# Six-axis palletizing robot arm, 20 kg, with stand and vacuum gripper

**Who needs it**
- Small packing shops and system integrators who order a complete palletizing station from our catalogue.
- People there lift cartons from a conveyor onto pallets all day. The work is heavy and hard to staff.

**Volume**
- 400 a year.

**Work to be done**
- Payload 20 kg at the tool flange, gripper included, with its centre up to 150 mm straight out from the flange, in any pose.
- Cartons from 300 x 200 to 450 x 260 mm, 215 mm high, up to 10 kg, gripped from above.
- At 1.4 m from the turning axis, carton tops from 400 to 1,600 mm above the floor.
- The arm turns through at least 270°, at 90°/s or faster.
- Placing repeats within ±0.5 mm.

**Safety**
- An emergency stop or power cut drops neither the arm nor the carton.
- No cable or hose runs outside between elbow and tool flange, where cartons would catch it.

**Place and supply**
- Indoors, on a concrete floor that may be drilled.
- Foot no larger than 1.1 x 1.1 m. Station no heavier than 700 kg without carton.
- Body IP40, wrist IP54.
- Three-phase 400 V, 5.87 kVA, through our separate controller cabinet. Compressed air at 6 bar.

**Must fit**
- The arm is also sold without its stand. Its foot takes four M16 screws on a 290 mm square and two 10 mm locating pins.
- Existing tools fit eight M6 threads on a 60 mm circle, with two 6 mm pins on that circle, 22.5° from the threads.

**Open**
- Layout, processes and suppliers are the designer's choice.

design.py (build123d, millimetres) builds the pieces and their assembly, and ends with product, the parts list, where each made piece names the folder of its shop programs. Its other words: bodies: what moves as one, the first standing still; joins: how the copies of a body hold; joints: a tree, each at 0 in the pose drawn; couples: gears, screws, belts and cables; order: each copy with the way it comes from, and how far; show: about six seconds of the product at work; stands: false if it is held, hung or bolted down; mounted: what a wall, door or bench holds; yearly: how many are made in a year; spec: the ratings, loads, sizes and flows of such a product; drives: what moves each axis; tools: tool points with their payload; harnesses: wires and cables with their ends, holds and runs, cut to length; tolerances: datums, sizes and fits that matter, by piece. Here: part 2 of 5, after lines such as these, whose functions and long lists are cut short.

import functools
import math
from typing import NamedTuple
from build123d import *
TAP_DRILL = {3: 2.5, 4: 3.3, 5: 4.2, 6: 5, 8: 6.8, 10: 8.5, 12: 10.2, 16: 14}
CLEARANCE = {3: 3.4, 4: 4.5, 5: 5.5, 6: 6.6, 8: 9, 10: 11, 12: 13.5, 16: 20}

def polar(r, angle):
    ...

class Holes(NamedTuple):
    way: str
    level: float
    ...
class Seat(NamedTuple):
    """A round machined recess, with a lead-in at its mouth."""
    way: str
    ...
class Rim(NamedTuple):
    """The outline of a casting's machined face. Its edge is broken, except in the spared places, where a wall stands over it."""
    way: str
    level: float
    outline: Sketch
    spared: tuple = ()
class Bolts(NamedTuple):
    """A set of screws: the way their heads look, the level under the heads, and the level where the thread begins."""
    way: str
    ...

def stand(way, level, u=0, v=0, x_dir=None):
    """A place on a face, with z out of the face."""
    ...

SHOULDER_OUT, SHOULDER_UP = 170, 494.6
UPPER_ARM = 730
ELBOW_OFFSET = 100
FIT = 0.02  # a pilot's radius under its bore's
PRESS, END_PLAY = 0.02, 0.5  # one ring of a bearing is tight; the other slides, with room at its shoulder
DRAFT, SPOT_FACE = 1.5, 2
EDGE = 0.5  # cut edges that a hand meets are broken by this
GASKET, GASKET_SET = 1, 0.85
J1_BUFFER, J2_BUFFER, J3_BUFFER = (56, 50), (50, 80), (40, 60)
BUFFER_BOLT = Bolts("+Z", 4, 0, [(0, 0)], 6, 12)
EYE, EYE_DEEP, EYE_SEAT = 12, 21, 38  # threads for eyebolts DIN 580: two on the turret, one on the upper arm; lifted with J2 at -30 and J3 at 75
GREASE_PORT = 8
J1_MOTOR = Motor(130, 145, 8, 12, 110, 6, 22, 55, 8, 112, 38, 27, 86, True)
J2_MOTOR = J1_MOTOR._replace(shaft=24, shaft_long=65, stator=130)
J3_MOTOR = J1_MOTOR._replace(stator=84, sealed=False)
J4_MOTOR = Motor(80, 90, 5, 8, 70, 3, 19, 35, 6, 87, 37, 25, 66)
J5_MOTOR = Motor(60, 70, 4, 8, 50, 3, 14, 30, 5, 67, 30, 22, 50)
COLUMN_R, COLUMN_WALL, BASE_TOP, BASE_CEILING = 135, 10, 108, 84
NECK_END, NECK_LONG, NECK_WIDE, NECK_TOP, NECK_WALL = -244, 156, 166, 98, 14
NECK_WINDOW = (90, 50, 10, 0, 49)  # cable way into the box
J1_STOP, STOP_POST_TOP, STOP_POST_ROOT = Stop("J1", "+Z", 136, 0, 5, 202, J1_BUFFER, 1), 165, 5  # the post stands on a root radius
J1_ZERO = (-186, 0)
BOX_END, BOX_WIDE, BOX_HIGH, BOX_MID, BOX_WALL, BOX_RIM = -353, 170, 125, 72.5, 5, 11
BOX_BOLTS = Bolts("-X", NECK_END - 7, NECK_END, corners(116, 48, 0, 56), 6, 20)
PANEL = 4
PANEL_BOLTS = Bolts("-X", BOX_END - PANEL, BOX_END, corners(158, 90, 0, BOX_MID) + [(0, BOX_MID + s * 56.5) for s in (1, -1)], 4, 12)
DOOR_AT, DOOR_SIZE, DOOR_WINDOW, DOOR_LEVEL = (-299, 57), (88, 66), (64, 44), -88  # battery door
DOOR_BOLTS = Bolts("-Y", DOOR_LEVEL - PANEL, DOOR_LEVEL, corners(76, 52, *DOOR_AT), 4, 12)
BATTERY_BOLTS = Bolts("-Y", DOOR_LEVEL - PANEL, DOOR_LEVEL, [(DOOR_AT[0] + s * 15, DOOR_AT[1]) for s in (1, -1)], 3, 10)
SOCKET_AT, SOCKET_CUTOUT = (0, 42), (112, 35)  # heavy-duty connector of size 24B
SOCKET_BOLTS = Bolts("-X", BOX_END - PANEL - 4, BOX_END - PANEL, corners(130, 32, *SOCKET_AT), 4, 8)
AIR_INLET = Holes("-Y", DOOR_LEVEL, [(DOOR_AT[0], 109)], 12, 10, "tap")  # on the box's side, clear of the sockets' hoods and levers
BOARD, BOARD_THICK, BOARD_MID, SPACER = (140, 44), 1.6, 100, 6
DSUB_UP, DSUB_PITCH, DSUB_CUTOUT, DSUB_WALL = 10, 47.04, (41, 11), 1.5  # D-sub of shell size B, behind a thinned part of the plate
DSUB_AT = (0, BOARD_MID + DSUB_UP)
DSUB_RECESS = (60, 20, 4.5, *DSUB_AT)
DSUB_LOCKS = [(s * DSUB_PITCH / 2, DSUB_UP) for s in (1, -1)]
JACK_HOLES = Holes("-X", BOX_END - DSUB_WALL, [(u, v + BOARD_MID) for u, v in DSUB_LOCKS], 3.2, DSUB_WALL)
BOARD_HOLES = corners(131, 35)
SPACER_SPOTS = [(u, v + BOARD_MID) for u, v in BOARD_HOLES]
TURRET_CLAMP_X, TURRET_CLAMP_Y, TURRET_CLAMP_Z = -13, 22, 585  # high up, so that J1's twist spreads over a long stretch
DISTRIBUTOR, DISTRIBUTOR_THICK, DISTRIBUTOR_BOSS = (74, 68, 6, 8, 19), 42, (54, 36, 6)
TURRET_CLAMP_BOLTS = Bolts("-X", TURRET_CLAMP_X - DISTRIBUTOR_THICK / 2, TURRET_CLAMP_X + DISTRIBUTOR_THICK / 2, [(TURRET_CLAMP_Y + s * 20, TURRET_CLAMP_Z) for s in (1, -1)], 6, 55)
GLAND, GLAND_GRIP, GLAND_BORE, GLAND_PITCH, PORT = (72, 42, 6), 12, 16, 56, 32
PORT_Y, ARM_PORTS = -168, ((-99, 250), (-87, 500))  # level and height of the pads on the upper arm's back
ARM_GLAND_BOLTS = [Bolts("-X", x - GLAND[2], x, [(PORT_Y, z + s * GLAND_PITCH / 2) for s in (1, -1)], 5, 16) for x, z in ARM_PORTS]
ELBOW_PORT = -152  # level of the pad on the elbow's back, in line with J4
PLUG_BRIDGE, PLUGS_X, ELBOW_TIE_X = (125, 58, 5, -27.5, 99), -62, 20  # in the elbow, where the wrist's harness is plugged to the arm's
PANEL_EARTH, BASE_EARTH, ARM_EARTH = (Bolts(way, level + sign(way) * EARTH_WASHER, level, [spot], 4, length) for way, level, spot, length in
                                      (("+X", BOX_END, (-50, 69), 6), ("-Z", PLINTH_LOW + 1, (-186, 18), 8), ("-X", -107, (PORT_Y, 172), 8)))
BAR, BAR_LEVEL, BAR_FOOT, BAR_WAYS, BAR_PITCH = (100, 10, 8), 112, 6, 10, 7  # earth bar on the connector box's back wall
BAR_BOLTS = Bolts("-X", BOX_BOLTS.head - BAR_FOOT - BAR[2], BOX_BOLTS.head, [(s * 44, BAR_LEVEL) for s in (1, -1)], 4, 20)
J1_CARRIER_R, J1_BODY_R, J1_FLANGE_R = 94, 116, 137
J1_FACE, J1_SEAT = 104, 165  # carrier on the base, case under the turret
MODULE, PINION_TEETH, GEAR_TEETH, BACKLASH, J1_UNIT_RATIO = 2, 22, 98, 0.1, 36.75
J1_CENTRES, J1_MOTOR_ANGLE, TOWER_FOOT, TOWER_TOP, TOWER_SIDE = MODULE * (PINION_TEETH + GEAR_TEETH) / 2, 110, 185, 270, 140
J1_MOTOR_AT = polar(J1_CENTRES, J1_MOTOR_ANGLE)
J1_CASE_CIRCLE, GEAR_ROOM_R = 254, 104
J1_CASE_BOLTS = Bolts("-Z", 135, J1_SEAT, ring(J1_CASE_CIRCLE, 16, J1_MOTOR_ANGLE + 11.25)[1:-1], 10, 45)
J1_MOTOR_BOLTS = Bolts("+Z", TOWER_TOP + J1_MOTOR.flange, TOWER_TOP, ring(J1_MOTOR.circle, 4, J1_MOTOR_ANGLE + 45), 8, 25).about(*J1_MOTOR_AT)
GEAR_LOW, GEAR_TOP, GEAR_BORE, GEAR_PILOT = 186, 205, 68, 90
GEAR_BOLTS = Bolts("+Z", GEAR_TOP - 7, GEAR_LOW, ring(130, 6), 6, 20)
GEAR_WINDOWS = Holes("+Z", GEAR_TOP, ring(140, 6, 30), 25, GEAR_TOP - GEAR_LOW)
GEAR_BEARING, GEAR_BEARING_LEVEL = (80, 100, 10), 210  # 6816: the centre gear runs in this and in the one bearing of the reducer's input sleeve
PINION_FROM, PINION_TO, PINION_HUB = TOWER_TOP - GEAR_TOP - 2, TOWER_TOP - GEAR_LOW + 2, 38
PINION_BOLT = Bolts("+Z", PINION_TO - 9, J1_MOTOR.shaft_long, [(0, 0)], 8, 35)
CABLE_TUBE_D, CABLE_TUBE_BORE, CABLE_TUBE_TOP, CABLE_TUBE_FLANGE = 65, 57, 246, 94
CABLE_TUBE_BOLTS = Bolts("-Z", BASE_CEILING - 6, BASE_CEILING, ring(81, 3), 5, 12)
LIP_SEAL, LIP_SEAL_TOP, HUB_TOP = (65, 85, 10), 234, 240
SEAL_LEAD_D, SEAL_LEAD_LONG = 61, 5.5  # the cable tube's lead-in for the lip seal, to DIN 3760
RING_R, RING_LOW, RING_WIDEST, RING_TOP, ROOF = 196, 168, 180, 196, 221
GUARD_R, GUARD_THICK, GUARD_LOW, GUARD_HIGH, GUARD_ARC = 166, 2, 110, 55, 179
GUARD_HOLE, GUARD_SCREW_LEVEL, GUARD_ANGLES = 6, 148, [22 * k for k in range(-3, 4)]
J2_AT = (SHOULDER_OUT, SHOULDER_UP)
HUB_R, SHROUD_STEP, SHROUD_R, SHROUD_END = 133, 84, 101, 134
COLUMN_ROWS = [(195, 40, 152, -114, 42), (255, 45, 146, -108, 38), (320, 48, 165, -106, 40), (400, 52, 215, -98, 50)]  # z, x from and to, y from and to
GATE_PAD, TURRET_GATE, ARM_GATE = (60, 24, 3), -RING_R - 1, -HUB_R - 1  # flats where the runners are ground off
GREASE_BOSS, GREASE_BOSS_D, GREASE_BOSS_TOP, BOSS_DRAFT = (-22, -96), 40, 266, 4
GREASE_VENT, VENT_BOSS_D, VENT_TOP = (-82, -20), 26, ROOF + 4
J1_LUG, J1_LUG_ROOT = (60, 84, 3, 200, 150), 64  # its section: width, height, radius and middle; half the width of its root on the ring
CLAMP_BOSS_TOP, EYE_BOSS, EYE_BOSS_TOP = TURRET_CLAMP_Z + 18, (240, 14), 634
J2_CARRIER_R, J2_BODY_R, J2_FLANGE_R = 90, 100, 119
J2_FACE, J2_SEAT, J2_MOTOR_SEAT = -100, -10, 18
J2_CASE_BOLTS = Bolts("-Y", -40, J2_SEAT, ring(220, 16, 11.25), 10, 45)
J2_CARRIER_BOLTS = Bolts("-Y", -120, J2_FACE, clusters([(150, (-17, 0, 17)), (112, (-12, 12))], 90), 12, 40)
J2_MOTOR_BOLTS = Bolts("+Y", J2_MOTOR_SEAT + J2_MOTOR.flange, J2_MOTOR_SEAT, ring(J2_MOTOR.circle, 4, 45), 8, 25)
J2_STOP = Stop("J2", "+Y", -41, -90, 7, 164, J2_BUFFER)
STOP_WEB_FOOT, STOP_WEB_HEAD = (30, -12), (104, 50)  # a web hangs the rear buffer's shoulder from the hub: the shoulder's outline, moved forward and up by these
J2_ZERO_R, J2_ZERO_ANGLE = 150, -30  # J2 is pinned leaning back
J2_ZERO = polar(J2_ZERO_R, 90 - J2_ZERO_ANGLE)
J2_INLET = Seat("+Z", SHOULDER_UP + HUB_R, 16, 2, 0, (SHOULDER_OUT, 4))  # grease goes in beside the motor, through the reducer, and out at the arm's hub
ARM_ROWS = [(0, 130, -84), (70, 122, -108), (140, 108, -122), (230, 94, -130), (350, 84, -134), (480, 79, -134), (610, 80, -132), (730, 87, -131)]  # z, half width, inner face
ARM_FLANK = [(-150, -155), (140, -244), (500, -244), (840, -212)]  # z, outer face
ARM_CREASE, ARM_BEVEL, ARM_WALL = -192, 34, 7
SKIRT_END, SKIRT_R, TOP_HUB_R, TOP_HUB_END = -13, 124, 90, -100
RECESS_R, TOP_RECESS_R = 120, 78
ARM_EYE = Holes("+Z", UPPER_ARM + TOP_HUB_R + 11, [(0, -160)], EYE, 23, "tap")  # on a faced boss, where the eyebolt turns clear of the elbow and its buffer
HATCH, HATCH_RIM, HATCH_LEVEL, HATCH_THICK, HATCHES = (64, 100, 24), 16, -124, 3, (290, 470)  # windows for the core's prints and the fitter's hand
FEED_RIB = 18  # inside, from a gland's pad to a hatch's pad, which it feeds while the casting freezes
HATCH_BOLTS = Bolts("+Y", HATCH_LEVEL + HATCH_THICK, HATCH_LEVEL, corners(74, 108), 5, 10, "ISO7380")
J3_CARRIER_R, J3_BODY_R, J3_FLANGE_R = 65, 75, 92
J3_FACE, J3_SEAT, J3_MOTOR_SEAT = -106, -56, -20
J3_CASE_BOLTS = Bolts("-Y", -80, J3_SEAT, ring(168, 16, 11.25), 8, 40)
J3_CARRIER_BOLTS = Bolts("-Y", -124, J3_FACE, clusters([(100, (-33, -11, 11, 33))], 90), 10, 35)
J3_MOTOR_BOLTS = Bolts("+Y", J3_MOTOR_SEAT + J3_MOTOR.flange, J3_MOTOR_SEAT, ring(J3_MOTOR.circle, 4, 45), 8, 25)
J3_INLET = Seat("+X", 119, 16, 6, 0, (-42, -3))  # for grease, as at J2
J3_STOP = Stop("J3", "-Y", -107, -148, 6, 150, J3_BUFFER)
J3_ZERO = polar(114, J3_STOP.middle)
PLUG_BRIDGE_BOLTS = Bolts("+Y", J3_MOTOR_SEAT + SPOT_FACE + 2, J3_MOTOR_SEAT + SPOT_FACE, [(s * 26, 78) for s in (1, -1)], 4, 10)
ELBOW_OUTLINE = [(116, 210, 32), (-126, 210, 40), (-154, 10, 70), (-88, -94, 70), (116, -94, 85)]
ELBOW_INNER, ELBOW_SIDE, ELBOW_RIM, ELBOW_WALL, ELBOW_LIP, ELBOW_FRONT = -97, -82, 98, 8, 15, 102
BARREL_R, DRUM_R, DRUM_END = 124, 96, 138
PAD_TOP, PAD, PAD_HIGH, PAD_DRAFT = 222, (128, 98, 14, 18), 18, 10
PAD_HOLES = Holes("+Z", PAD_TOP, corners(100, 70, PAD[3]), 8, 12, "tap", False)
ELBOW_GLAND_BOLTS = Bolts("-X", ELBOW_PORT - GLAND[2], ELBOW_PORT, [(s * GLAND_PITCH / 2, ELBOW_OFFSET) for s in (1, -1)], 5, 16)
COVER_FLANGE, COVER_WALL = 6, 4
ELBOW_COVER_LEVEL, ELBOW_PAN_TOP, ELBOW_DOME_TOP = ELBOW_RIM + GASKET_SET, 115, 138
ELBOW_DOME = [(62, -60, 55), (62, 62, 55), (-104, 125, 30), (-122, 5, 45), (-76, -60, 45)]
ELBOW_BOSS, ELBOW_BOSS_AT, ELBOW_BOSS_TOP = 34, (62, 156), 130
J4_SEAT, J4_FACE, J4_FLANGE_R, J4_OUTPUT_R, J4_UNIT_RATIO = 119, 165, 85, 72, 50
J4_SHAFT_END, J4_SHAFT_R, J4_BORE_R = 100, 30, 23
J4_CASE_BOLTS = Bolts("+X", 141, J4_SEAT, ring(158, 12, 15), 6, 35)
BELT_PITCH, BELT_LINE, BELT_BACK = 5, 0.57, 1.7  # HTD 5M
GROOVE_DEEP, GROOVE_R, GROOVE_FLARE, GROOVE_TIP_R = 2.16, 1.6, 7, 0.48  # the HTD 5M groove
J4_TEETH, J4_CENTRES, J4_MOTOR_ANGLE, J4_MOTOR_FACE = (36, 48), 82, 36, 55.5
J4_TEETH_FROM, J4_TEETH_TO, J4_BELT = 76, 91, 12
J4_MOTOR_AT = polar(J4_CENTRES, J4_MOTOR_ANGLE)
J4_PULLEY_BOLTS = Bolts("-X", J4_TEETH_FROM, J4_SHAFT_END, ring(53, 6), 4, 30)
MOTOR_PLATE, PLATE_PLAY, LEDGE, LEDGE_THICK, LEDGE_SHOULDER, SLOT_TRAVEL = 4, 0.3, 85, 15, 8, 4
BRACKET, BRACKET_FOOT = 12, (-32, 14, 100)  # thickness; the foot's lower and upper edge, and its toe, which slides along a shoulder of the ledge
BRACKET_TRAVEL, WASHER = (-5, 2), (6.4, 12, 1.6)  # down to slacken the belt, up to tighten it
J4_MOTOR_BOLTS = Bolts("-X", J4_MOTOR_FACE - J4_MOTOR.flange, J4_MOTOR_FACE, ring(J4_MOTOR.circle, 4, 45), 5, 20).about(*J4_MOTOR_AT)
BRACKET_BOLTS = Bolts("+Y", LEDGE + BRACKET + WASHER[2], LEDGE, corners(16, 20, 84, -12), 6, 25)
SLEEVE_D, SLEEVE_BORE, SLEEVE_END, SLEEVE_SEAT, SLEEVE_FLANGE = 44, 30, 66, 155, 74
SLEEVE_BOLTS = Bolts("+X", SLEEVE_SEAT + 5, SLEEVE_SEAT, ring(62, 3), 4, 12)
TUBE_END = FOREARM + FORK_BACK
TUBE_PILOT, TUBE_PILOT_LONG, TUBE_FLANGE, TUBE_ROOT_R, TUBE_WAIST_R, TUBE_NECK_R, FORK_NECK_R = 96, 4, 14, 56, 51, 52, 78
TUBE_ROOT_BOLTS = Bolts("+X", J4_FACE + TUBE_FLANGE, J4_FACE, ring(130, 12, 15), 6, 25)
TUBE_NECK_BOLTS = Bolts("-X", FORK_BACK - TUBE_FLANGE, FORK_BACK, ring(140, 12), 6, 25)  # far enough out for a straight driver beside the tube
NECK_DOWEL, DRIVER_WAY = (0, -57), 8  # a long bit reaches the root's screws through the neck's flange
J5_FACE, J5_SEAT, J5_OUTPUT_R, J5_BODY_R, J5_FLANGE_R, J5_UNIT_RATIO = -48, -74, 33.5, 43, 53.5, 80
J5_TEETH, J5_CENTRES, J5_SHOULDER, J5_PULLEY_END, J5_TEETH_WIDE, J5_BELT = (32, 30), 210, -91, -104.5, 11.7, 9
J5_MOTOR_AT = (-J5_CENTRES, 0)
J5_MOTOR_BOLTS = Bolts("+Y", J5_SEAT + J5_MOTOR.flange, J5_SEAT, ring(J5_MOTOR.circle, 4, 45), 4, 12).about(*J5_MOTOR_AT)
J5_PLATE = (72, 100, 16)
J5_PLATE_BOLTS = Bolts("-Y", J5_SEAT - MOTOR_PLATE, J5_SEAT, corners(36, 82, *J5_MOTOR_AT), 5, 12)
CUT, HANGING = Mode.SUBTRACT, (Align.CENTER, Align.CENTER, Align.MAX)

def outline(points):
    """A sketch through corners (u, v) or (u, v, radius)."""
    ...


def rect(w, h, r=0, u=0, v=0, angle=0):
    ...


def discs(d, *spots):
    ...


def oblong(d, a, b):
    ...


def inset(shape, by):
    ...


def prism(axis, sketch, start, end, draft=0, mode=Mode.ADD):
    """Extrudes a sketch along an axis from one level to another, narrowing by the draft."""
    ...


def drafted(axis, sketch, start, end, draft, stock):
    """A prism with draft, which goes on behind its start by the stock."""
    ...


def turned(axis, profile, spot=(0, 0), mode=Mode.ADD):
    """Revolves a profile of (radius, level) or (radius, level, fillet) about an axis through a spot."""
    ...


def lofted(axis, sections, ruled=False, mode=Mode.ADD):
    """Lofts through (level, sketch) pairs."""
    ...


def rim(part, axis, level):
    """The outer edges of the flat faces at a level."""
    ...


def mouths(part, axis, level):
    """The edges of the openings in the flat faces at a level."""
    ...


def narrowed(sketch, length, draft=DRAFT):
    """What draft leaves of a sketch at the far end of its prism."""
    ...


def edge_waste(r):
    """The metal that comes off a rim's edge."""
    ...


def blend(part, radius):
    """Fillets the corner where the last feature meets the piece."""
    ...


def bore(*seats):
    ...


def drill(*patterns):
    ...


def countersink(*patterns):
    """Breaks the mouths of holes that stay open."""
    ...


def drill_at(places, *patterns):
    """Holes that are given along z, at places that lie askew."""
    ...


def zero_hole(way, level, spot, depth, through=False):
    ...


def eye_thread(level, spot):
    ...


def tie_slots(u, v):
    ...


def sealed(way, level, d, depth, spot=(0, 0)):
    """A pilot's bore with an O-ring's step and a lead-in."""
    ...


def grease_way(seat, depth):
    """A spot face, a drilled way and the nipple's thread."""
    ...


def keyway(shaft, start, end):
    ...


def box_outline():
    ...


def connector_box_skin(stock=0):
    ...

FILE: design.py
def connector_box_room():
    with BuildPart() as room:
        prism("X", inset(box_outline(), BOX_WALL), BOX_END + BOX_RIM, BOX_BOLTS.head - SPOT_FACE, DRAFT)
        fillet(rim(room, "X", BOX_BOLTS.head - SPOT_FACE) + rim(room, "X", BOX_END + BOX_RIM), 3)
        prism("X", inset(box_outline(), BOX_RIM), BOX_END - 10, BOX_END + BOX_RIM + 1)
        prism("X", rect(*NECK_WINDOW), NECK_END - 15, NECK_END + 10)
        prism("Y", rect(*DOOR_WINDOW, 6, *DOOR_AT), DOOR_LEVEL - 10, DOOR_LEVEL + 20)
    return room.part


CONNECTOR_BOX_HOLES = [BOX_BOLTS.clear(SPOT_FACE), PANEL_BOLTS.tapped(), DOOR_BOLTS.tapped(12), AIR_INLET,
                       Holes("-X", BAR_BOLTS.joint - SPOT_FACE, BAR_BOLTS.spots, BAR[1] + 1, SPOT_FACE), BAR_BOLTS.tapped(NECK_END - BAR_BOLTS.joint)]


def make_connector_box():
    skin, room = connector_box_skin(), connector_box_room()
    with BuildPart() as box:
        add(skin)
        add(room, mode=CUT)
        drill(*CONNECTOR_BOX_HOLES)
    return box.part


PANEL_CUTOUTS = [(*SOCKET_CUTOUT, 3, *SOCKET_AT), (*DSUB_CUTOUT, 2, *DSUB_AT)]
CONNECTOR_PLATE_THREADS = [Holes("-X", BOX_END - PANEL, SOCKET_BOLTS.spots + PANEL_EARTH.spots, 4, PANEL, "tap"), Holes("-X", BOX_END - PANEL, SPACER_SPOTS, 3, PANEL, "tap")]


def make_connector_plate():
    with BuildPart() as plate:
        prism("X", box_outline(), BOX_END - PANEL, BOX_END)
        for cutout in PANEL_CUTOUTS:
            prism("X", rect(*cutout), BOX_END - PANEL, BOX_END, mode=CUT)
        prism("X", rect(*DSUB_RECESS), BOX_END - PANEL, JACK_HOLES.level, mode=CUT)
        drill(PANEL_BOLTS.clear(), JACK_HOLES, *CONNECTOR_PLATE_THREADS)
    return plate.part


def make_battery_door():
    with BuildPart() as door:
        prism("Y", rect(*DOOR_SIZE, 6, *DOOR_AT), DOOR_LEVEL - PANEL, DOOR_LEVEL)
        drill(DOOR_BOLTS.clear(), BATTERY_BOLTS.clear())
    return door.part


def make_encoder_board():
    with BuildPart() as board:
        prism("Z", rect(*BOARD), 0, BOARD_THICK)
        drill(Holes("+Z", BOARD_THICK, BOARD_HOLES + DSUB_LOCKS, 3.2, BOARD_THICK))
    return board.part


# ---------------------------------------------------------------- J1 gearing
# A turned piece has an outside and an inside: (radius, level), both from its lower end to its upper one.
def lathe_work(axis, outside, inside=()):
    turned(axis, [*outside, *(inside[::-1] or [(0, outside[-1][1]), (0, outside[0][1])])])


def land(r, start, end, first=0, last=0):
    """A cylinder in a profile, with a chamfer at its first or last end: negative on a shaft, positive in a bore."""
    return [*([(r + first, start)] if first else []), (r, start + abs(first)), (r, end - abs(last)), *([(r + last, end)] if last else [])]


CABLE_TUBE = (land(CABLE_TUBE_FLANGE / 2, CABLE_TUBE_BOLTS.head, BASE_CEILING, -0.5, -0.5)
              + land(CABLE_TUBE_D / 2 - FIT, BASE_CEILING, CABLE_TUBE_TOP - SEAL_LEAD_LONG) + [(SEAL_LEAD_D / 2, CABLE_TUBE_TOP)],
              land(CABLE_TUBE_BORE / 2, CABLE_TUBE_BOLTS.head, CABLE_TUBE_TOP, 4, EDGE))


def make_cable_tube():
    with BuildPart() as tube:
        lathe_work("Z", *CABLE_TUBE)
        drill(CABLE_TUBE_BOLTS.clear())
    return tube.part


def tip_radius(teeth):
    return MODULE * (teeth / 2 + 1)


def tooth_gaps(teeth):
    """The gaps between involute teeth of 20 degrees; a tooth stands on +x."""
    pitch_r, pressure = MODULE * teeth / 2, math.radians(20)
    base_r, root_r, out_r = pitch_r * math.cos(pressure), pitch_r - 1.25 * MODULE, tip_radius(teeth) + 0.1

    def flank(r, side):
        roll = math.acos(min(base_r / r, 1))
        half = (math.pi * MODULE / 2 + BACKLASH) / (2 * pitch_r) - (math.tan(pressure) - pressure) + (math.tan(roll) - roll)
        return polar(r, side * math.degrees(half))

    start_r = max(base_r, root_r)
    with BuildSketch(mode=Mode.PRIVATE) as gap:
        with BuildLine():
            for side in (1, -1):
                ThreePointArc(flank(start_r, side), flank(pitch_r, side), flank(out_r, side))
                if start_r > root_r:
                    Line(flank(root_r, side), flank(start_r, side))
            Line(flank(root_r, 1), flank(root_r, -1))
            Polyline(flank(out_r, 1), (out_r + 1, 0), flank(out_r, -1))
        make_face()
    return Sketch([Rot(0, 0, (k + 0.5) * 360 / teeth) * gap.face() for k in range(teeth)])


CENTRE_GEAR = (land(tip_radius(GEAR_TEETH), GEAR_LOW, GEAR_TOP) + land(GEAR_BEARING[0] / 2 + 3, GEAR_TOP, GEAR_BEARING_LEVEL)
               + land((GEAR_BEARING[0] + PRESS) / 2, GEAR_BEARING_LEVEL, GEAR_BEARING_LEVEL + GEAR_BEARING[2], 0, -0.8),
               land(GEAR_PILOT / 2, GEAR_LOW, GEAR_LOW + 4, 0.5) + land(GEAR_BORE / 2, GEAR_LOW + 4, GEAR_BEARING_LEVEL + GEAR_BEARING[2], 0, 0.5))
CENTRE_GEAR_HOLES = [GEAR_BOLTS.clear(GEAR_TOP - GEAR_BOLTS.head), GEAR_WINDOWS]


def make_centre_gear():
    with BuildPart() as gear:
        lathe_work("Z", *CENTRE_GEAR)
        drill(*CENTRE_GEAR_HOLES)
        prism("Z", tooth_gaps(GEAR_TEETH), GEAR_LOW, GEAR_TOP, mode=CUT)
    return gear.part


PINION_FLOOR, PINION_RUN_OUT = J1_MOTOR.shaft_long + 4, 30  # the keyway's tool runs out in a groove
PINION = (land(PINION_HUB / 2, J1_MOTOR.shoulder, PINION_FROM, -1) + land(tip_radius(PINION_TEETH), PINION_FROM, PINION_TO, 0, -1),
          land(J1_MOTOR.shaft / 2, J1_MOTOR.shoulder, PINION_FLOOR, 0.5) + land(CLEARANCE[8] / 2, PINION_FLOOR, PINION_BOLT.head) + land(7.5, PINION_BOLT.head, PINION_TO))


def make_j1_pinion():
    with BuildPart() as pinion:
        lathe_work("Z", *PINION)
        prism("Z", discs(PINION_RUN_OUT), J1_MOTOR.shaft_long, PINION_FLOOR, mode=CUT)
        keyway(J1_MOTOR.shaft, J1_MOTOR.shoulder, J1_MOTOR.shaft_long)
        prism("Z", tooth_gaps(PINION_TEETH), PINION_FROM, PINION_TO, mode=CUT)
    return pinion.part


# ---------------------------------------------------------------- turret
def column_sections(wall=0):
    return [(z, rect(x1 - x0 - 2 * wall, y1 - y0 - 2 * wall, 30 - wall, (x0 + x1) / 2, (y0 + y1) / 2)) for z, x0, x1, y0, y1 in COLUMN_ROWS]


def tower_outline():
    return rect(TOWER_SIDE, TOWER_SIDE, 22, *J1_MOTOR_AT, J1_MOTOR_ANGLE)


def gate_pad(axis, root, level, *place):
    """It is cast with a bevel, so that grinding off the runner leaves no square edge."""
    with BuildPart() as pad:
        prism(axis, rect(*GATE_PAD, *place), root, level)
        chamfer(rim(pad, axis, level), EDGE)
    return pad.part


def turret_skin(stock=0):
    gate = gate_pad("X", 10 - RING_R, TURRET_GATE, 0, RING_WIDEST + 2)
    with BuildPart() as skin:
        turned("Z", [(0, 138), (GUARD_R, 138), (GUARD_R, RING_LOW), (RING_R - 1, RING_LOW, 3), (RING_R, RING_WIDEST), (RING_R - 2, RING_TOP, 8),
                     (118, 207, 12), (108, ROOF, 8), (0, ROOF)])
        prism("Z", discs(GREASE_BOSS_D, GREASE_BOSS), RING_TOP, GREASE_BOSS_TOP + stock, BOSS_DRAFT)
        blend(skin, 4)
        prism("Z", discs(VENT_BOSS_D, GREASE_VENT), RING_TOP, VENT_TOP + stock, BOSS_DRAFT)
        blend(skin, 2)
        lofted("Z", column_sections())
        blend(skin, 9)
        prism("Y", outline([(120, 195), (182, 195), (178, 290, 90), (240, 390), (120, 390)]), 4, 20)  # front rib
        blend(skin, 2.5)
        prism("X", outline([(128, 195), (142, 195), (80, 400), (66, 400)]), 52, 128)  # slanted strut and its web
        prism("X", outline([(10, 195), (134, 195), (72, 400), (64, 450), (10, 450)]), 54, 63)
        prism("Z", tower_outline(), TOWER_FOOT, TOWER_TOP + stock, DRAFT)
        turned("Z", [(0, ROOF - 1), (60, ROOF - 1), (58, HUB_TOP, 4), (0, HUB_TOP)])
        prism("X", rect(*DISTRIBUTOR_BOSS, TURRET_CLAMP_Y, TURRET_CLAMP_Z), TURRET_CLAMP_BOLTS.joint, 115)
        prism("Z", discs(EYE_SEAT, EYE_BOSS), EYE_BOSS_TOP - 50, EYE_BOSS_TOP, 4)
        prism("Y", Pos(*J2_AT) * oblong(22, polar(HUB_R - 10, 90 - J2_ZERO_ANGLE), J2_ZERO), J2_SEAT + 5, J2_SEAT + 20)  # ear for the zero pin
        outer, inner = J2_STOP.level - 27, J2_STOP.level + 27  # shoulders of the J2 buffers
        rear, front = (Pos(*J2_AT) * outline([J2_STOP.spot(k, -36), (*J2_STOP.spot(k, 28), 3), (*J2_STOP.spot(k, 28, back), 15), *root])
                       for k, back, root in ((0, 22, [(-116, -142), (-100, -142), (-100, -54)]), (1, 16, [(-28, -244), (-28, -130)])))
        prism("Y", rear, outer, inner)
        lofted("Y", [(inner - 1, Pos(*STOP_WEB_FOOT) * rear), (inner + 50, Pos(*STOP_WEB_HEAD) * rear)], ruled=True)
        prism("Y", front, outer, 8)
        add(gate)
        prism("Y", discs(2 * HUB_R + 18, J2_AT), J2_SEAT + 4, -RING_R, mode=CUT)  # saddle under the upper arm's hub
        turned("Y", [(0, J2_SEAT - stock), (HUB_R, J2_SEAT - stock), (HUB_R, 30, 200), (HUB_R - 8, SHROUD_STEP, 12), (SHROUD_R + 1, SHROUD_STEP + 2, 5),
                     (SHROUD_R, SHROUD_END, 3), (0, SHROUD_END)], J2_AT)
        lug = Rot(0, 0, -J1_STOP.half) * (Plane.XZ * rect(*J1_LUG))
        revolve(lug.faces(), Axis.Z, 2 * J1_STOP.half)
        u, v = polar(J1_LUG[3] + J1_LUG[0] / 2 - 4, J1_STOP.half - 0.2)
        prism("Z", outline([(RING_R - 14, -J1_LUG_ROOT), (u, -v), (u, v), (RING_R - 14, J1_LUG_ROOT)]), RING_LOW + 1, RING_TOP - 5)
        prism("X", outline([(-13, RING_LOW - 14), (13, RING_LOW - 14), (19, RING_LOW - 5, 12), (36, RING_LOW + 2), (-36, RING_LOW + 2), (-19, RING_LOW - 5, 12)]), GUARD_R + 4.5, GUARD_R + 16)  # haunches
    return skin.part


def turret_gear_room():
    with BuildPart() as room:
        turned("Z", [(J1_FLANGE_R + 4, 150), (GUARD_R - 9, 150), (GUARD_R - 9, 193, 6), (J1_FLANGE_R + 4, 196, 6)])
        prism("Z", discs(76, J1_MOTOR_AT), J1_SEAT + 4, ROOF, mode=CUT)
        turned("Z", [(0, 130), (GUARD_R - 9, 130), (GUARD_R - 9, J1_SEAT - 3), (J1_BODY_R - 3, J1_SEAT - 3), (J1_BODY_R - 3, 181), (J1_BODY_R + 1, 181),
                     (J1_BODY_R + 1, 194, 4), (GEAR_ROOM_R, 201, 4), (GEAR_ROOM_R, 211, 4), (60, 211), (57, 208), (36, 208), (36, HUB_TOP + 10), (0, HUB_TOP + 10)])
        turned("Z", [(0, 180), (29, 180, 3), (29, 204), (56, 208, 8), (56, 250), (52, 256), (52, TOWER_TOP + 10), (0, TOWER_TOP + 10)], J1_MOTOR_AT)
    return room.part


def turret_column_room():
    with BuildPart() as room:  # open to the back
        lofted("Z", column_sections(8))
        prism("Z", rect(600, 600), ROOF - 1, 372, mode=Mode.INTERSECT)
        prism("Z", discs(GEAR_BEARING[1] + 28), RING_TOP, HUB_TOP, mode=CUT)  # wall round the centre gear's bearing
        prism("Y", discs(2 * HUB_R + 34, J2_AT), RING_R, -RING_R, mode=CUT)
        prism("Y", outline([(40, 305), (57, 305), (80, 340), (80, 380), (40, 380)]), RING_R, -RING_R, mode=CUT)  # haunch under the rear buffer's shoulder
        prism("X", rect(64, 68, 28, -34, 288), 35, 72)
        turned("Y", [(0, J2_SEAT - 10), (52, J2_SEAT - 10), (52, J2_MOTOR_SEAT + 2), (HUB_R - 7, J2_MOTOR_SEAT + 2, 8),
                     (HUB_R - 13, SHROUD_STEP - 6, 6), (SHROUD_R - 6, SHROUD_STEP - 4, 10), (SHROUD_R - 6, SHROUD_END + 10), (0, SHROUD_END + 10)], J2_AT)
    return room.part


TURRET_SEATS = [Seat("-Z", J1_SEAT - 3, 2 * J1_FLANGE_R + 4, 3), *sealed("-Z", J1_SEAT, 2 * J1_BODY_R, 17),
                Seat("-Z", 208, GEAR_BEARING[1] + FIT, GEAR_BEARING_LEVEL + GEAR_BEARING[2] + END_PLAY - 208, 0.8), Seat("-Z", 220, 93, 2),
                Seat("-Z", 222, LIP_SEAL[1], LIP_SEAL_TOP - 222, 1), *sealed("+Z", TOWER_TOP, J1_MOTOR.pilot, 8, J1_MOTOR_AT),
                *sealed("-Y", J2_SEAT, 2 * J2_BODY_R, 6, J2_AT), Seat("+Y", J2_MOTOR_SEAT + 2, 176, 2, 0, J2_AT),
                *sealed("+Y", J2_MOTOR_SEAT, J2_MOTOR.pilot, J2_MOTOR_SEAT - J2_SEAT - 6, J2_AT)]
TURRET_HOLES = [J1_CASE_BOLTS.tapped(), J1_MOTOR_BOLTS.tapped(), TURRET_CLAMP_BOLTS.tapped(),
                *(b.about(*J2_AT).tapped() for b in (J2_CASE_BOLTS, J2_MOTOR_BOLTS)),
                Holes("+Z", GREASE_BOSS_TOP, [GREASE_BOSS], TAP_DRILL[GREASE_PORT], GREASE_BOSS_TOP - 209), Holes("+Z", GREASE_BOSS_TOP, [GREASE_BOSS], GREASE_PORT, 12, "tap", False),
                Holes("+Z", VENT_TOP, [GREASE_VENT], GREASE_PORT, 14, "tap"), *grease_way(J2_INLET, HUB_R - J2_MOTOR.pilot / 2 + 1)]
TURRET_JIG_HOLES = [zero_hole("-Z", RING_LOW, J1_ZERO, 31, True), zero_hole("-Y", J2_SEAT + 5, (SHOULDER_OUT + J2_ZERO[0], SHOULDER_UP + J2_ZERO[1]), 15, True),
                    eye_thread(CLAMP_BOSS_TOP, (50, TURRET_CLAMP_Y)), eye_thread(EYE_BOSS_TOP, EYE_BOSS)]
J2_BUFFER_SEATS = [Pos(SHOULDER_OUT, 0, SHOULDER_UP) * seat for seat in J2_STOP.seats]
GUARD_SCREWS = [Rot(0, 0, middle + angle) * stand("+X", GUARD_R, 0, GUARD_SCREW_LEVEL) for middle in (90, 270) for angle in GUARD_ANGLES]


def turret_rims():
    """The hub, whose saddle shields it below; the tower, with one corner beside the strut; the grease boss, beside the rear shoulder; the vent."""
    saddle, strut = Pos(*J2_AT) * discs(2 * HUB_R, polar(HUB_R, 245)), Pos(*J1_MOTOR_AT) * discs(90, polar(85, J1_MOTOR_ANGLE - 145))
    return [Rim("-Y", J2_SEAT, discs(2 * HUB_R, J2_AT), (saddle,)), Rim("+Z", TOWER_TOP, narrowed(tower_outline(), TOWER_TOP - TOWER_FOOT), (strut,)),
            Rim("+Z", GREASE_BOSS_TOP, narrowed(discs(GREASE_BOSS_D, GREASE_BOSS), GREASE_BOSS_TOP - RING_TOP, BOSS_DRAFT), (Pos(*GREASE_BOSS) * discs(28, (0, 16)),)),
            Rim("+Z", VENT_TOP, narrowed(discs(VENT_BOSS_D, GREASE_VENT), VENT_TOP - RING_TOP, BOSS_DRAFT))]

def make_turret():
    skin, rooms, edges = turret_skin(), [turret_gear_room(), turret_column_room()], [edge_waste(r) for r in turret_rims()]
    with BuildPart() as turret:
        add(skin)
        add(rooms, mode=CUT)
        add(edges, mode=CUT)
        bore(*TURRET_SEATS)
        drill(*TURRET_HOLES, *TURRET_JIG_HOLES)
        drill_at(J2_BUFFER_SEATS, BUFFER_BOLT.tapped())
        with Locations(*GUARD_SCREWS):
            Cylinder(2.5, 20, mode=CUT)
    return turret.part


def make_j1_guard():
    with BuildPart() as guard:
        section = Rot(0, 0, -GUARD_ARC / 2) * (Plane.XZ * rect(GUARD_THICK, GUARD_HIGH, 0, GUARD_R + GUARD_THICK / 2, GUARD_LOW + GUARD_HIGH / 2))
        revolve(section.faces(), Axis.Z, GUARD_ARC)
        with Locations(*[Rot(0, 0, angle) * stand("+X", GUARD_R, 0, GUARD_SCREW_LEVEL) for angle in GUARD_ANGLES]):
            Cylinder(GUARD_HOLE / 2, 10, mode=CUT)
    return guard.part


# ---------------------------------------------------------------- upper arm
def arm_section(half, inner, wall=0):
    """Bevelled toward the outside, with draft on the inner face."""
    half, inner, r = half - wall, inner - wall, 13 - wall
    side = [(half - ARM_BEVEL - wall / 6, -250), (half, ARM_CREASE, r), (half, inner, r)]
    return outline([*side, (0, inner + half / 30, 60), *[(-p[0], *p[1:]) for p in side[::-1]]])


def trim_arm_flank(wall=0):
    """Cuts the outer flank: flat in the middle, sloping in toward both hubs, slightly crowned."""
    lofted("Z", [(z, outline([(-180, y + wall + 5), (0, y + wall), (180, y + wall + 5), (180, -300), (-180, -300)])) for z, y in ARM_FLANK], True, CUT)


def lug_outline(stop, angle, root, wide):
    """Two radial faces for the buffers, on a root that spreads."""
    (u0, v0), (u1, v1) = (polar(stop.r + side * stop.buffer[0] / 2 - 0.5, stop.half) for side in (-1, 1))
    return Rot(0, 0, angle) * outline([(root, -wide), (u0, -v0), (u1, -v1, 3), (u1, v1, 3), (u0, v0), (root, wide)])


def hatch_outline():
    return rect(HATCH[0] + 2 * HATCH_RIM, HATCH[1] + 2 * HATCH_RIM, 14)


def j3_lug():
    """Its head reaches in past the elbow's barrel, so that the buffers meet it with their whole face."""
    with BuildPart() as lug:
        prism("Y", lug_outline(J3_STOP, J3_STOP.middle, TOP_HUB_R - 12, 26), J3_STOP.level + J3_BUFFER[0] / 2, TOP_HUB_END - 28)
        prism("Y", discs(2 * BARREL_R + 8), TOP_HUB_END - 1, 0, mode=CUT)
    return lug.part


def upper_arm_skin(stock=0):
    lug, gate = j3_lug(), gate_pad("Z", 8 - HUB_R, ARM_GATE, 0, J2_FACE, 90)
    with BuildPart() as skin:
        lofted("Z", [(z, arm_section(half, inner)) for z, half, inner in ARM_ROWS])
        prism("Y", discs(2 * HUB_R), -260, SKIRT_END)
        blend(skin, 6)
        prism("Y", discs(2 * TOP_HUB_R, (0, UPPER_ARM)), -260, TOP_HUB_END + stock)
        blend(skin, 5)
        trim_arm_flank()
        blend(skin, 4)
        prism("Y", lug_outline(J2_STOP, 90, HUB_R - 6, 24), SKIRT_END - 2, -134)  # J2's lug runs on into the beam
        add(Pos(0, 0, UPPER_ARM) * lug)
        for z in HATCHES:
            prism("Y", Pos(0, z) * hatch_outline(), HATCH_LEVEL - 12, HATCH_LEVEL + stock)
        add(gate)
        for x, z in ARM_PORTS:  # pads for the cable glands
            prism("X", rect(GLAND[1] + 12, GLAND[0] + 12, 22, PORT_Y, z), x + 25, x, 8)
            blend(skin, 3)
        prism("X", discs(24, *ARM_EARTH.spots), ARM_EARTH.joint + 10, ARM_EARTH.joint, 15)
        foot, top = ARM_EYE.level - 18, ARM_EYE.level + 0.3 * bool(stock)
        turned("Z", [(0, foot), (EYE_SEAT / 2 + 2, foot), (EYE_SEAT / 2 - 2.5, top, 1.5), (0, top)], *ARM_EYE.spots)
    return skin.part


def upper_arm_room():
    with BuildPart() as room:
        lofted("Z", [(z, arm_section(half, inner, ARM_WALL)) for z, half, inner in ARM_ROWS])
        trim_arm_flank(ARM_WALL)
        prism("Y", discs(2 * HUB_R - 2), -260, 0, mode=CUT)
        prism("Y", discs(2 * TOP_HUB_R - 2, (0, UPPER_ARM)), -260, 0, mode=CUT)
        for (x, z), hatch in zip(ARM_PORTS, HATCHES):
            rib, toe = z + math.copysign(GLAND_PITCH / 2, hatch - z), -HATCH[0] / 2 - 4
            prism("Z", outline([(x, PORT_Y + 5), (x + 22, PORT_Y + 5, 5), (toe, HATCH_LEVEL - 22, 5), (toe, HATCH_LEVEL), (x, HATCH_LEVEL)]), rib - FEED_RIB / 2, rib + FEED_RIB / 2, mode=CUT)
            prism("X", discs(PORT, (PORT_Y, z)), x - 10, x + 30)
        for z in HATCHES:
            prism("Y", rect(*HATCH, 0, z), HATCH_LEVEL + 10, HATCH_LEVEL - 30)
    return room.part


def upper_arm_recesses():
    with BuildPart() as recesses:
        low, top = J2_CARRIER_BOLTS.head - 2, J3_CARRIER_BOLTS.head - 2
        turned("Y", [(0, -262), (RECESS_R + 4, -262), (RECESS_R, -108, 6), (102, -108, 5), (92, low), (0, low)])
        turned("Y", [(0, J2_FACE + 6), (SKIRT_R, J2_FACE + 6, 8), (SKIRT_R + 2, 0), (0, 0)])  # the web's root feeds the hub's wall all round
        turned("Y", [(0, -262), (TOP_RECESS_R + 4, -262), (TOP_RECESS_R, top, 8), (0, top)], (0, UPPER_ARM))
    return recesses.part


UPPER_ARM_SEATS = [Seat("+Y", J2_FACE + 6, 2 * J2_CARRIER_R, 6, 1), Seat("+Y", TOP_HUB_END, 2 * J3_CARRIER_R, TOP_HUB_END - J3_FACE, 1, (0, UPPER_ARM)),
                   Seat("-Y", J2_CARRIER_BOLTS.head - 2, 176, 2), Seat("-Y", J3_CARRIER_BOLTS.head - 2, 122, 2, 0, (0, UPPER_ARM))]
UPPER_ARM_HOLES = [J2_CARRIER_BOLTS.clear(), J3_CARRIER_BOLTS.about(0, UPPER_ARM).clear(), *(b.tapped(20) for b in ARM_GLAND_BOLTS), ARM_EARTH.tapped(14),
                   *(Holes("-Y", b.head, [(0, z)], GREASE_PORT, b.joint - b.head, "tap") for b, z in ((J2_CARRIER_BOLTS, 0), (J3_CARRIER_BOLTS, UPPER_ARM))),
                   *(HATCH_BOLTS.about(0, z).tapped() for z in HATCHES), ARM_EYE,
                   zero_hole("+Y", SKIRT_END - 2, (0, J2_ZERO_R), 10), zero_hole("+Y", TOP_HUB_END - 1, (J3_ZERO[0], UPPER_ARM + J3_ZERO[1]), 27, True)]


def upper_arm_rims():
    return [Rim("+Y", TOP_HUB_END, discs(2 * TOP_HUB_R, (0, UPPER_ARM))), *(Rim("+Y", HATCH_LEVEL, Pos(0, z) * hatch_outline()) for z in HATCHES)]


def make_upper_arm():
    skin, rooms, edges = upper_arm_skin(), [upper_arm_room(), upper_arm_recesses()], [edge_waste(r) for r in upper_arm_rims()]
    with BuildPart() as arm:
        add(skin)
        add(rooms, mode=CUT)
        add(edges, mode=CUT)
        bore(*UPPER_ARM_SEATS)
        drill(*UPPER_ARM_HOLES)
    return arm.part


def make_arm_hatch():
    with BuildPart() as hatch:
        prism("Y", hatch_outline(), HATCH_LEVEL, HATCH_BOLTS.head)
        drill(HATCH_BOLTS.clear())
    return hatch.part


# ---------------------------------------------------------------- elbow
def elbow_outline(by=0):
    return inset(outline(ELBOW_OUTLINE), by)


ELBOW_COVER_SPOTS = [(round(p.X, 1), round(p.Y, 1)) for p in elbow_outline(9).wire().positions([k / 12 for k in range(12)])]
ELBOW_COVER_BOLTS = Bolts("+Y", ELBOW_COVER_LEVEL + COVER_FLANGE, ELBOW_RIM, ELBOW_COVER_SPOTS, 4, 16)
J4_AT = (0, ELBOW_OFFSET)


def elbow_housing_skin(stock=0):
    with BuildPart() as skin:
        prism("Y", elbow_outline(), 0, ELBOW_SIDE, DRAFT)
        fillet(rim(skin, "Y", ELBOW_SIDE), 24)
        prism("Y", elbow_outline(), 0, ELBOW_RIM + stock, DRAFT)
        turned("Y", [(0, ELBOW_INNER - stock), (BARREL_R, ELBOW_INNER - stock), (BARREL_R, -66, 30), (86, 28), (0, 28)])
        blend(skin, 4)
        turned("X", [(0, 30), (DRUM_R - 19, 30), (DRUM_R, 75, 60), (DRUM_R, DRUM_END, 5), (0, DRUM_END)], J4_AT)
        blend(skin, 3)
        prism("Z", rect(*PAD), PAD_TOP - PAD_HIGH, PAD_TOP + stock, PAD_DRAFT)
        prism("X", rect(GLAND[0] + 14, GLAND[1] + 14, 26, *J4_AT), ELBOW_PORT + 18, ELBOW_PORT, 10)  # pad for the cable gland
        blend(skin, 2)
        edge = J3_BUFFER[0] / 2 + 1
        for k, heel in enumerate((42, 56)):  # shoulders of the buffers, each on a root in the barrel
            for inner, start, end in ((-edge - 4, ELBOW_INNER + 10, J3_STOP.level - J3_BUFFER[0] / 2), (-84, ELBOW_INNER + 1, ELBOW_INNER + 47)):
                prism("Y", outline([(*J3_STOP.spot(k, out, back), r) for out, back, r in ((inner, 0, 1), (edge, 0, 1), (edge, 20, 10), (0, heel, 10), (inner, heel, 1))]), start, end)
    return skin.part


def elbow_housing_room():
    with BuildPart() as room:
        floor = ELBOW_SIDE + ELBOW_WALL
        prism("Y", elbow_outline(ELBOW_WALL), 0, floor, DRAFT)
        fillet(rim(room, "Y", floor), 16)
        prism("Y", elbow_outline(ELBOW_WALL), 0, ELBOW_RIM - 17, DRAFT)
        prism("Y", elbow_outline(ELBOW_LIP), 0, ELBOW_RIM + 10)
        prism("X", discs(2 * DRUM_R - 8, J4_AT), ELBOW_FRONT, DRUM_END, mode=CUT)  # wall of the J4 reducer
        turned("Y", [(0, ELBOW_INNER), (112, ELBOW_INNER), (104, J3_SEAT), (92, J3_MOTOR_SEAT + 2), (0, J3_MOTOR_SEAT + 2)], mode=CUT)  # wall of the J3 reducer
        prism("X", discs(24, J3_INLET.spot), J3_BODY_R, J3_INLET.level, mode=CUT)  # boss round the grease way
        prism("Y", discs(88, J3_STOP.spot(0, -8, 21)), ELBOW_INNER, floor + 10, 3, CUT)  # thick wall under the upper shoulder
        prism("Z", rect(PAD[0] - 50, PAD[1] - 20, 10, PAD[3]), 190, PAD_TOP - 9, 15)
        prism("Y", rect(53, 38, 5, 95.5, ELBOW_OFFSET - 13), LEDGE - LEDGE_THICK, LEDGE + 2, mode=CUT)  # ledge of the J4 motor's bracket, and its shoulder
        prism("Y", rect(24, 60, 0, BRACKET_FOOT[2] + 10, ELBOW_OFFSET - 10), LEDGE - 4, LEDGE + LEDGE_SHOULDER, mode=CUT)
        turned("Y", [(0, ELBOW_INNER - 10), (J3_FLANGE_R + 4, ELBOW_INNER - 10), (J3_FLANGE_R + 3, J3_SEAT - 3), (52, J3_SEAT - 3), (52, 0), (0, 0)])
        turned("X", [(0, ELBOW_FRONT - 5), (51, ELBOW_FRONT - 5), (51, J4_SEAT + 3), (J4_FLANGE_R - 3, J4_SEAT + 3), (J4_FLANGE_R - 3, DRUM_END + 10), (0, DRUM_END + 10)], J4_AT)
        prism("X", discs(PORT, J4_AT), ELBOW_PORT - 10, ELBOW_PORT + 29)
    return room.part


LEDGE_FACE, J3_MOTOR_FACE = (36, 76, 6, BRACKET_FOOT[2] - 18, ELBOW_OFFSET - 10), (J3_MOTOR.side + 4, J3_MOTOR.side + 4, 22)
ELBOW_SEATS = [Seat("-Y", J3_SEAT - 3, 2 * J3_FLANGE_R + 3, 3), *sealed("-Y", J3_SEAT, 2 * J3_BODY_R, 7),
               *sealed("+Y", J3_MOTOR_SEAT, J3_MOTOR.pilot, J3_MOTOR_SEAT - J3_SEAT - 7), Seat("+X", DRUM_END, 2 * J4_FLANGE_R, DRUM_END - J4_SEAT, 1, J4_AT)]
ELBOW_HOLES = [J3_CASE_BOLTS.tapped(), J3_MOTOR_BOLTS.tapped(), zero_hole("-Y", ELBOW_INNER, J3_ZERO, 8), ELBOW_GLAND_BOLTS.tapped(), ELBOW_COVER_BOLTS.tapped(),
               PLUG_BRIDGE_BOLTS.tapped(), zero_hole("+Z", ELBOW_OFFSET + DRUM_R, (DRUM_END - 10, 0), 6),
               BRACKET_BOLTS.about(*J4_AT).tapped(LEDGE_THICK), J4_CASE_BOLTS.about(*J4_AT).tapped(), PAD_HOLES, *grease_way(J3_INLET, J3_INLET.level - J3_MOTOR.pilot / 2 + 1)]


def elbow_rims():
    """The barrel, between the buffers' shoulders; the cover's rim; the pad."""
    shoulders = tuple(discs(d, J3_STOP.spot(k, BARREL_R - J3_STOP.r, back)) for k, (d, back) in enumerate(((80, 25), (86, 26))))
    return [Rim("-Y", ELBOW_INNER, discs(2 * BARREL_R), shoulders), Rim("+Y", ELBOW_RIM, narrowed(elbow_outline(), ELBOW_RIM)), Rim("+Z", PAD_TOP, narrowed(rect(*PAD), PAD_HIGH, PAD_DRAFT))]


def make_elbow_housing():
    skin, room, edges = elbow_housing_skin(), elbow_housing_room(), [edge_waste(r) for r in elbow_rims()]
    with BuildPart() as housing:
        add(skin)
        add(room, mode=CUT)
        chamfer(mouths(housing, "Y", ELBOW_INNER) + mouths(housing, "Y", ELBOW_RIM), EDGE)
        add(edges, mode=CUT)
        prism("Y", rect(*LEDGE_FACE), LEDGE, LEDGE + LEDGE_SHOULDER + 1, mode=CUT)
        prism("Y", rect(*J3_MOTOR_FACE), J3_MOTOR_SEAT, J3_MOTOR_SEAT + 3, mode=CUT)
        bore(*ELBOW_SEATS)
        drill(*ELBOW_HOLES)
        drill_at(J3_STOP.seats, BUFFER_BOLT.tapped())
    return housing.part


def make_plug_bridge():
    with BuildPart() as bridge:
        b = PLUG_BRIDGE_BOLTS
        prism("Y", rect(*PLUG_BRIDGE), b.joint, b.head)
        for x in (PLUGS_X, ELBOW_TIE_X):
            prism("Y", tie_slots(x, ELBOW_OFFSET), b.joint, b.head, mode=CUT)
        drill(b.clear())
    return bridge.part


def elbow_cover_skin(stock=0):
    with BuildPart() as skin:
        prism("Y", elbow_outline(14), ELBOW_COVER_LEVEL + 3, ELBOW_PAN_TOP, 8)
        fillet(rim(skin, "Y", ELBOW_PAN_TOP), 4)
        prism("Y", outline(ELBOW_DOME), ELBOW_PAN_TOP - 1, ELBOW_DOME_TOP, 12)
        blend(skin, 3)
        fillet(rim(skin, "Y", ELBOW_DOME_TOP), 10)
        turned("Y", [(0, ELBOW_PAN_TOP - 1), (ELBOW_BOSS / 2 + 1, ELBOW_PAN_TOP - 1), (ELBOW_BOSS / 2, ELBOW_BOSS_TOP, 3), (0, ELBOW_BOSS_TOP)], ELBOW_BOSS_AT)
        blend(skin, 2)
        drafted("Y", elbow_outline(2.5), ELBOW_COVER_LEVEL, ELBOW_COVER_BOLTS.head + SPOT_FACE, 3, stock)
    return skin.part


def elbow_cover_room():
    with BuildPart() as room:
        prism("Y", elbow_outline(17), ELBOW_COVER_LEVEL - 5, ELBOW_PAN_TOP - COVER_WALL, 8)
        fillet(rim(room, "Y", ELBOW_PAN_TOP - COVER_WALL), 2)
        prism("Y", inset(outline(ELBOW_DOME), COVER_WALL), ELBOW_PAN_TOP - COVER_WALL - 1, ELBOW_DOME_TOP - COVER_WALL, 12)
        fillet(rim(room, "Y", ELBOW_DOME_TOP - COVER_WALL), 6)
        prism("Y", discs(ELBOW_BOSS - 2 * COVER_WALL, ELBOW_BOSS_AT), ELBOW_PAN_TOP - COVER_WALL - 1, ELBOW_BOSS_TOP - COVER_WALL, 4)
    return room.part


ELBOW_COVER_HOLES = ELBOW_COVER_BOLTS.clear(SPOT_FACE)


def make_elbow_cover():
    skin, room = elbow_cover_skin(), elbow_cover_room()
    with BuildPart() as cover:
        add(skin)
        add(room, mode=CUT)
        drill(ELBOW_COVER_HOLES)
    return cover.part


def gasket(outside, window, spots):
    with BuildPart() as sheet:
        prism("Z", outside, 0, GASKET)
        prism("Z", window, 0, GASKET, mode=CUT)
        drill(Holes("+Z", GASKET, spots, CLEARANCE[4], GASKET))
    return sheet.part


def make_elbow_gasket():
    return gasket(elbow_outline(3), elbow_outline(ELBOW_LIP), ELBOW_COVER_SPOTS)


# ---------------------------------------------------------------- belt drives
def pulley_radius(teeth):
    return teeth * BELT_PITCH / (2 * math.pi) - BELT_LINE


def groove_flank(teeth):
    """One side of a groove on +x: the end of its round floor, and the start, middle and end of the tooth's rounded tip."""
    r = pulley_radius(teeth)
    floor, along, across = Vector(r - GROOVE_DEEP + GROOVE_R, 0), Vector(polar(1, GROOVE_FLARE)), Vector(polar(1, GROOVE_FLARE + 90))
    beside = floor + across * (GROOVE_R + GROOVE_TIP_R)
    tip = beside + along * (math.sqrt((r - GROOVE_TIP_R) ** 2 - beside.dot(across) ** 2) - beside.dot(along))
    out = tip.normalized()
    return [(p.X, p.Y) for p in (floor + across * GROOVE_R, *(tip + way.normalized() * GROOVE_TIP_R for way in (-across, out - across, out)))]


def grooves(teeth):
    r, flank = pulley_radius(teeth), groove_flank(teeth)
    other = [(x, -y) for x, y in flank]
    with BuildSketch(mode=Mode.PRIVATE) as groove:
        with BuildLine():
            ThreePointArc(other[0], (r - GROOVE_DEEP, 0), flank[0])
            for side in (flank, other):
                Line(*side[:2])
                ThreePointArc(*side[1:])
            Polyline(flank[3], (r + 1, 0), other[3])
        make_face()
    return Sketch([Rot(0, 0, k * 360 / teeth) * groove.face() for k in range(teeth)])


class Pulley(NamedTuple):
    """Along z: a hub from start, a flange, and teeth to the end."""
    teeth: int
    start: float
    flange: float
    teeth_from: float
    end: float
    shaft: int = 0

    @property
    def outside(self):
        r = pulley_radius(self.teeth)
        hub = land(self.shaft / 2 + 8, self.start, self.flange, -0.5) if self.flange > self.start else []
        return hub + land(r + 3, self.flange, self.teeth_from, -0.3, -0.3) + land(r, self.teeth_from, self.end, 0, -0.3)

    @property
    def inside(self):
        if self.shaft:
            return land(self.shaft / 2, self.start, self.end, 0.4, 0.4)
        return land(J4_SHAFT_R, self.start, 0, 0.5) + land(J4_BORE_R, 0, self.end, 0, 0.3)


J4_MOTOR_PULLEY = Pulley(J4_TEETH[0], J4_MOTOR.shoulder, J4_TEETH_FROM - J4_MOTOR_FACE - 2, J4_TEETH_FROM - J4_MOTOR_FACE, J4_TEETH_TO - J4_MOTOR_FACE, J4_MOTOR.shaft)
J4_PULLEY = Pulley(J4_TEETH[1], -3, -3, J4_SHAFT_END - J4_TEETH_TO, J4_SHAFT_END - J4_TEETH_FROM)
J5_MOTOR_PULLEY = Pulley(J5_TEETH[0], J5_MOTOR.shoulder, J5_SEAT - J5_SHOULDER, J5_SEAT - J5_PULLEY_END - J5_TEETH_WIDE, J5_SEAT - J5_PULLEY_END, J5_MOTOR.shaft)
J5_PULLEY = J5_MOTOR_PULLEY._replace(teeth=J5_TEETH[1], start=J5_MOTOR_PULLEY.flange)
J4_PULLEY_HOLES = Holes("+Z", J4_PULLEY.end, J4_PULLEY_BOLTS.spots, CLEARANCE[4], J4_PULLEY.end)


def pulley(p):
    with BuildPart() as wheel:
        lathe_work("Z", p.outside, p.inside)
        if p.shaft:
            keyway(p.shaft, p.start, p.end)
        else:
            drill(J4_PULLEY_HOLES)
        prism("Z", grooves(p.teeth), p.teeth_from, p.end, mode=CUT)
    return wheel.part


def make_j4_motor_pulley():
    return pulley(J4_MOTOR_PULLEY)


def make_j4_pulley():
    return pulley(J4_PULLEY)


def make_j5_motor_pulley():
    return pulley(J5_MOTOR_PULLEY)


def make_j5_pulley():
    return pulley(J5_PULLEY)


def bracket_web():
    (u, v), half, low = J4_MOTOR_AT, J4_MOTOR.side / 2 + 1, BRACKET_FOOT[0]
    return outline([(u + half, v + half, 5), (u - half, v + half, 5), (u - half, v - half, 5), (40, low, 5), (LEDGE + BRACKET, low), (LEDGE + BRACKET, -8, 12), (u + half, v - half, 5)])


def bracket_foot():
    low, high, _ = BRACKET_FOOT
    return rect(BRACKET, high - low, 0, LEDGE + BRACKET / 2, (low + high) / 2)


BRACKET_SLOTS = [(CLEARANCE[6], CLEARANCE[6] + BRACKET_TRAVEL[1] - BRACKET_TRAVEL[0], 3.2, x, z - sum(BRACKET_TRAVEL) / 2) for x, z in BRACKET_BOLTS.spots]
BRACKET_PILOT = Seat("-X", J4_MOTOR_FACE, J4_MOTOR.pilot, BRACKET + 1, 0.5, J4_MOTOR_AT)


def make_j4_motor_bracket():
    with BuildPart() as bracket:
        prism("X", bracket_web(), J4_MOTOR_FACE, J4_MOTOR_FACE + BRACKET)
        prism("X", bracket_foot(), J4_MOTOR_FACE + BRACKET, BRACKET_FOOT[2])
        for slot in BRACKET_SLOTS:
            prism("Y", rect(*slot), LEDGE, LEDGE + BRACKET, mode=CUT)
        bore(BRACKET_PILOT)
        drill(J4_MOTOR_BOLTS.tapped(BRACKET))
    return bracket.part


def make_j5_motor_plate():
    with BuildPart() as plate:
        inner, outer = J5_SEAT, J5_SEAT - MOTOR_PLATE
        prism("Y", rect(*J5_PLATE, *J5_MOTOR_AT), inner, outer)
        prism("Y", discs(J5_MOTOR.pilot + PLATE_PLAY, J5_MOTOR_AT), inner, outer, mode=CUT)
        for x, z in J5_PLATE_BOLTS.spots:
            prism("Y", oblong(CLEARANCE[5], (x - SLOT_TRAVEL / 2, z), (x + SLOT_TRAVEL / 2, z)), inner, outer, mode=CUT)
        drill(J5_MOTOR_BOLTS.tapped(MOTOR_PLATE))
    return plate.part


J4_SLEEVE = (land(SLEEVE_D / 2, SLEEVE_END, SLEEVE_SEAT, -0.5) + land(SLEEVE_FLANGE / 2, SLEEVE_SEAT, SLEEVE_BOLTS.head, -0.5, -0.5),
             land(SLEEVE_BORE / 2, SLEEVE_END, SLEEVE_BOLTS.head, 1, 3))


def make_j4_sleeve():
    with BuildPart() as sleeve:
        lathe_work("X", *J4_SLEEVE)
        drill(SLEEVE_BOLTS.clear())
    return sleeve.part


# ---------------------------------------------------------------- forearm
def forearm_tube_skin(stock=0):
    root, neck, pilot = J4_FACE + TUBE_FLANGE, TUBE_END - TUBE_FLANGE, TUBE_PILOT / 2 - FIT
    with BuildPart() as skin:
        turned("X", [(0, root - 1), (TUBE_ROOT_R + 2, root - 1), (TUBE_ROOT_R + 2, root + 12, 20), (TUBE_ROOT_R - 1, root + 26, 30), (TUBE_WAIST_R, neck - 70, 900),
                     (TUBE_NECK_R + 2, neck - 12, 30), (TUBE_NECK_R + 2, neck + 1), (0, neck + 1)])
        if stock:
            for start, end, r in ((J4_FACE - TUBE_PILOT_LONG, root, J4_OUTPUT_R), (neck, TUBE_END + TUBE_PILOT_LONG, FORK_NECK_R)):
                prism("X", discs(2 * (r + stock)), start - stock, end + stock)
        else:
            lathe_work("X", land(pilot, J4_FACE - TUBE_PILOT_LONG, J4_FACE, -0.8) + land(J4_OUTPUT_R, J4_FACE, root, -0.8, -EDGE))
            lathe_work("X", land(FORK_NECK_R, neck, TUBE_END, -EDGE, -0.8) + land(pilot, TUBE_END, TUBE_END + TUBE_PILOT_LONG, 0, -0.8))
    return skin.part


def forearm_tube_room():
    with BuildPart() as room:
        turned("X", [(0, J4_FACE - 15), (42, J4_FACE - 15), (42, J4_FACE + 10, 10), (TUBE_ROOT_R - 8, J4_FACE + 40, 30), (TUBE_WAIST_R - 7, TUBE_END - 84, 300),
                     (TUBE_WAIST_R - 6, TUBE_END - 30, 30), (42, TUBE_END - 10, 10), (42, TUBE_END + 15), (0, TUBE_END + 15)])
    return room.part


FOREARM_TUBE_HOLES = [Holes("-X", J4_FACE, TUBE_ROOT_BOLTS.spots, CLEARANCE[6], TUBE_FLANGE), Holes("+X", TUBE_END, TUBE_NECK_BOLTS.spots, CLEARANCE[6], TUBE_FLANGE),
                      Holes("+X", TUBE_END, [NECK_DOWEL], 6, 9, "ream", False)]
FOREARM_OPEN_HOLES = [Holes("-X", TUBE_END - TUBE_FLANGE, TUBE_ROOT_BOLTS.spots, DRIVER_WAY, TUBE_FLANGE),
                      zero_hole("+Z", J4_OUTPUT_R, (J4_FACE + TUBE_FLANGE / 2, 0), 6)]  # a gauge with two pins joins this hole to its mate on the elbow's drum


def make_forearm_tube():
    skin, room = forearm_tube_skin(), forearm_tube_room()
    with BuildPart() as tube:
        add(skin)
        add(room, mode=CUT)
        drill(*FOREARM_TUBE_HOLES, *FOREARM_OPEN_HOLES)
        countersink(*FOREARM_OPEN_HOLES)
    return tube.part
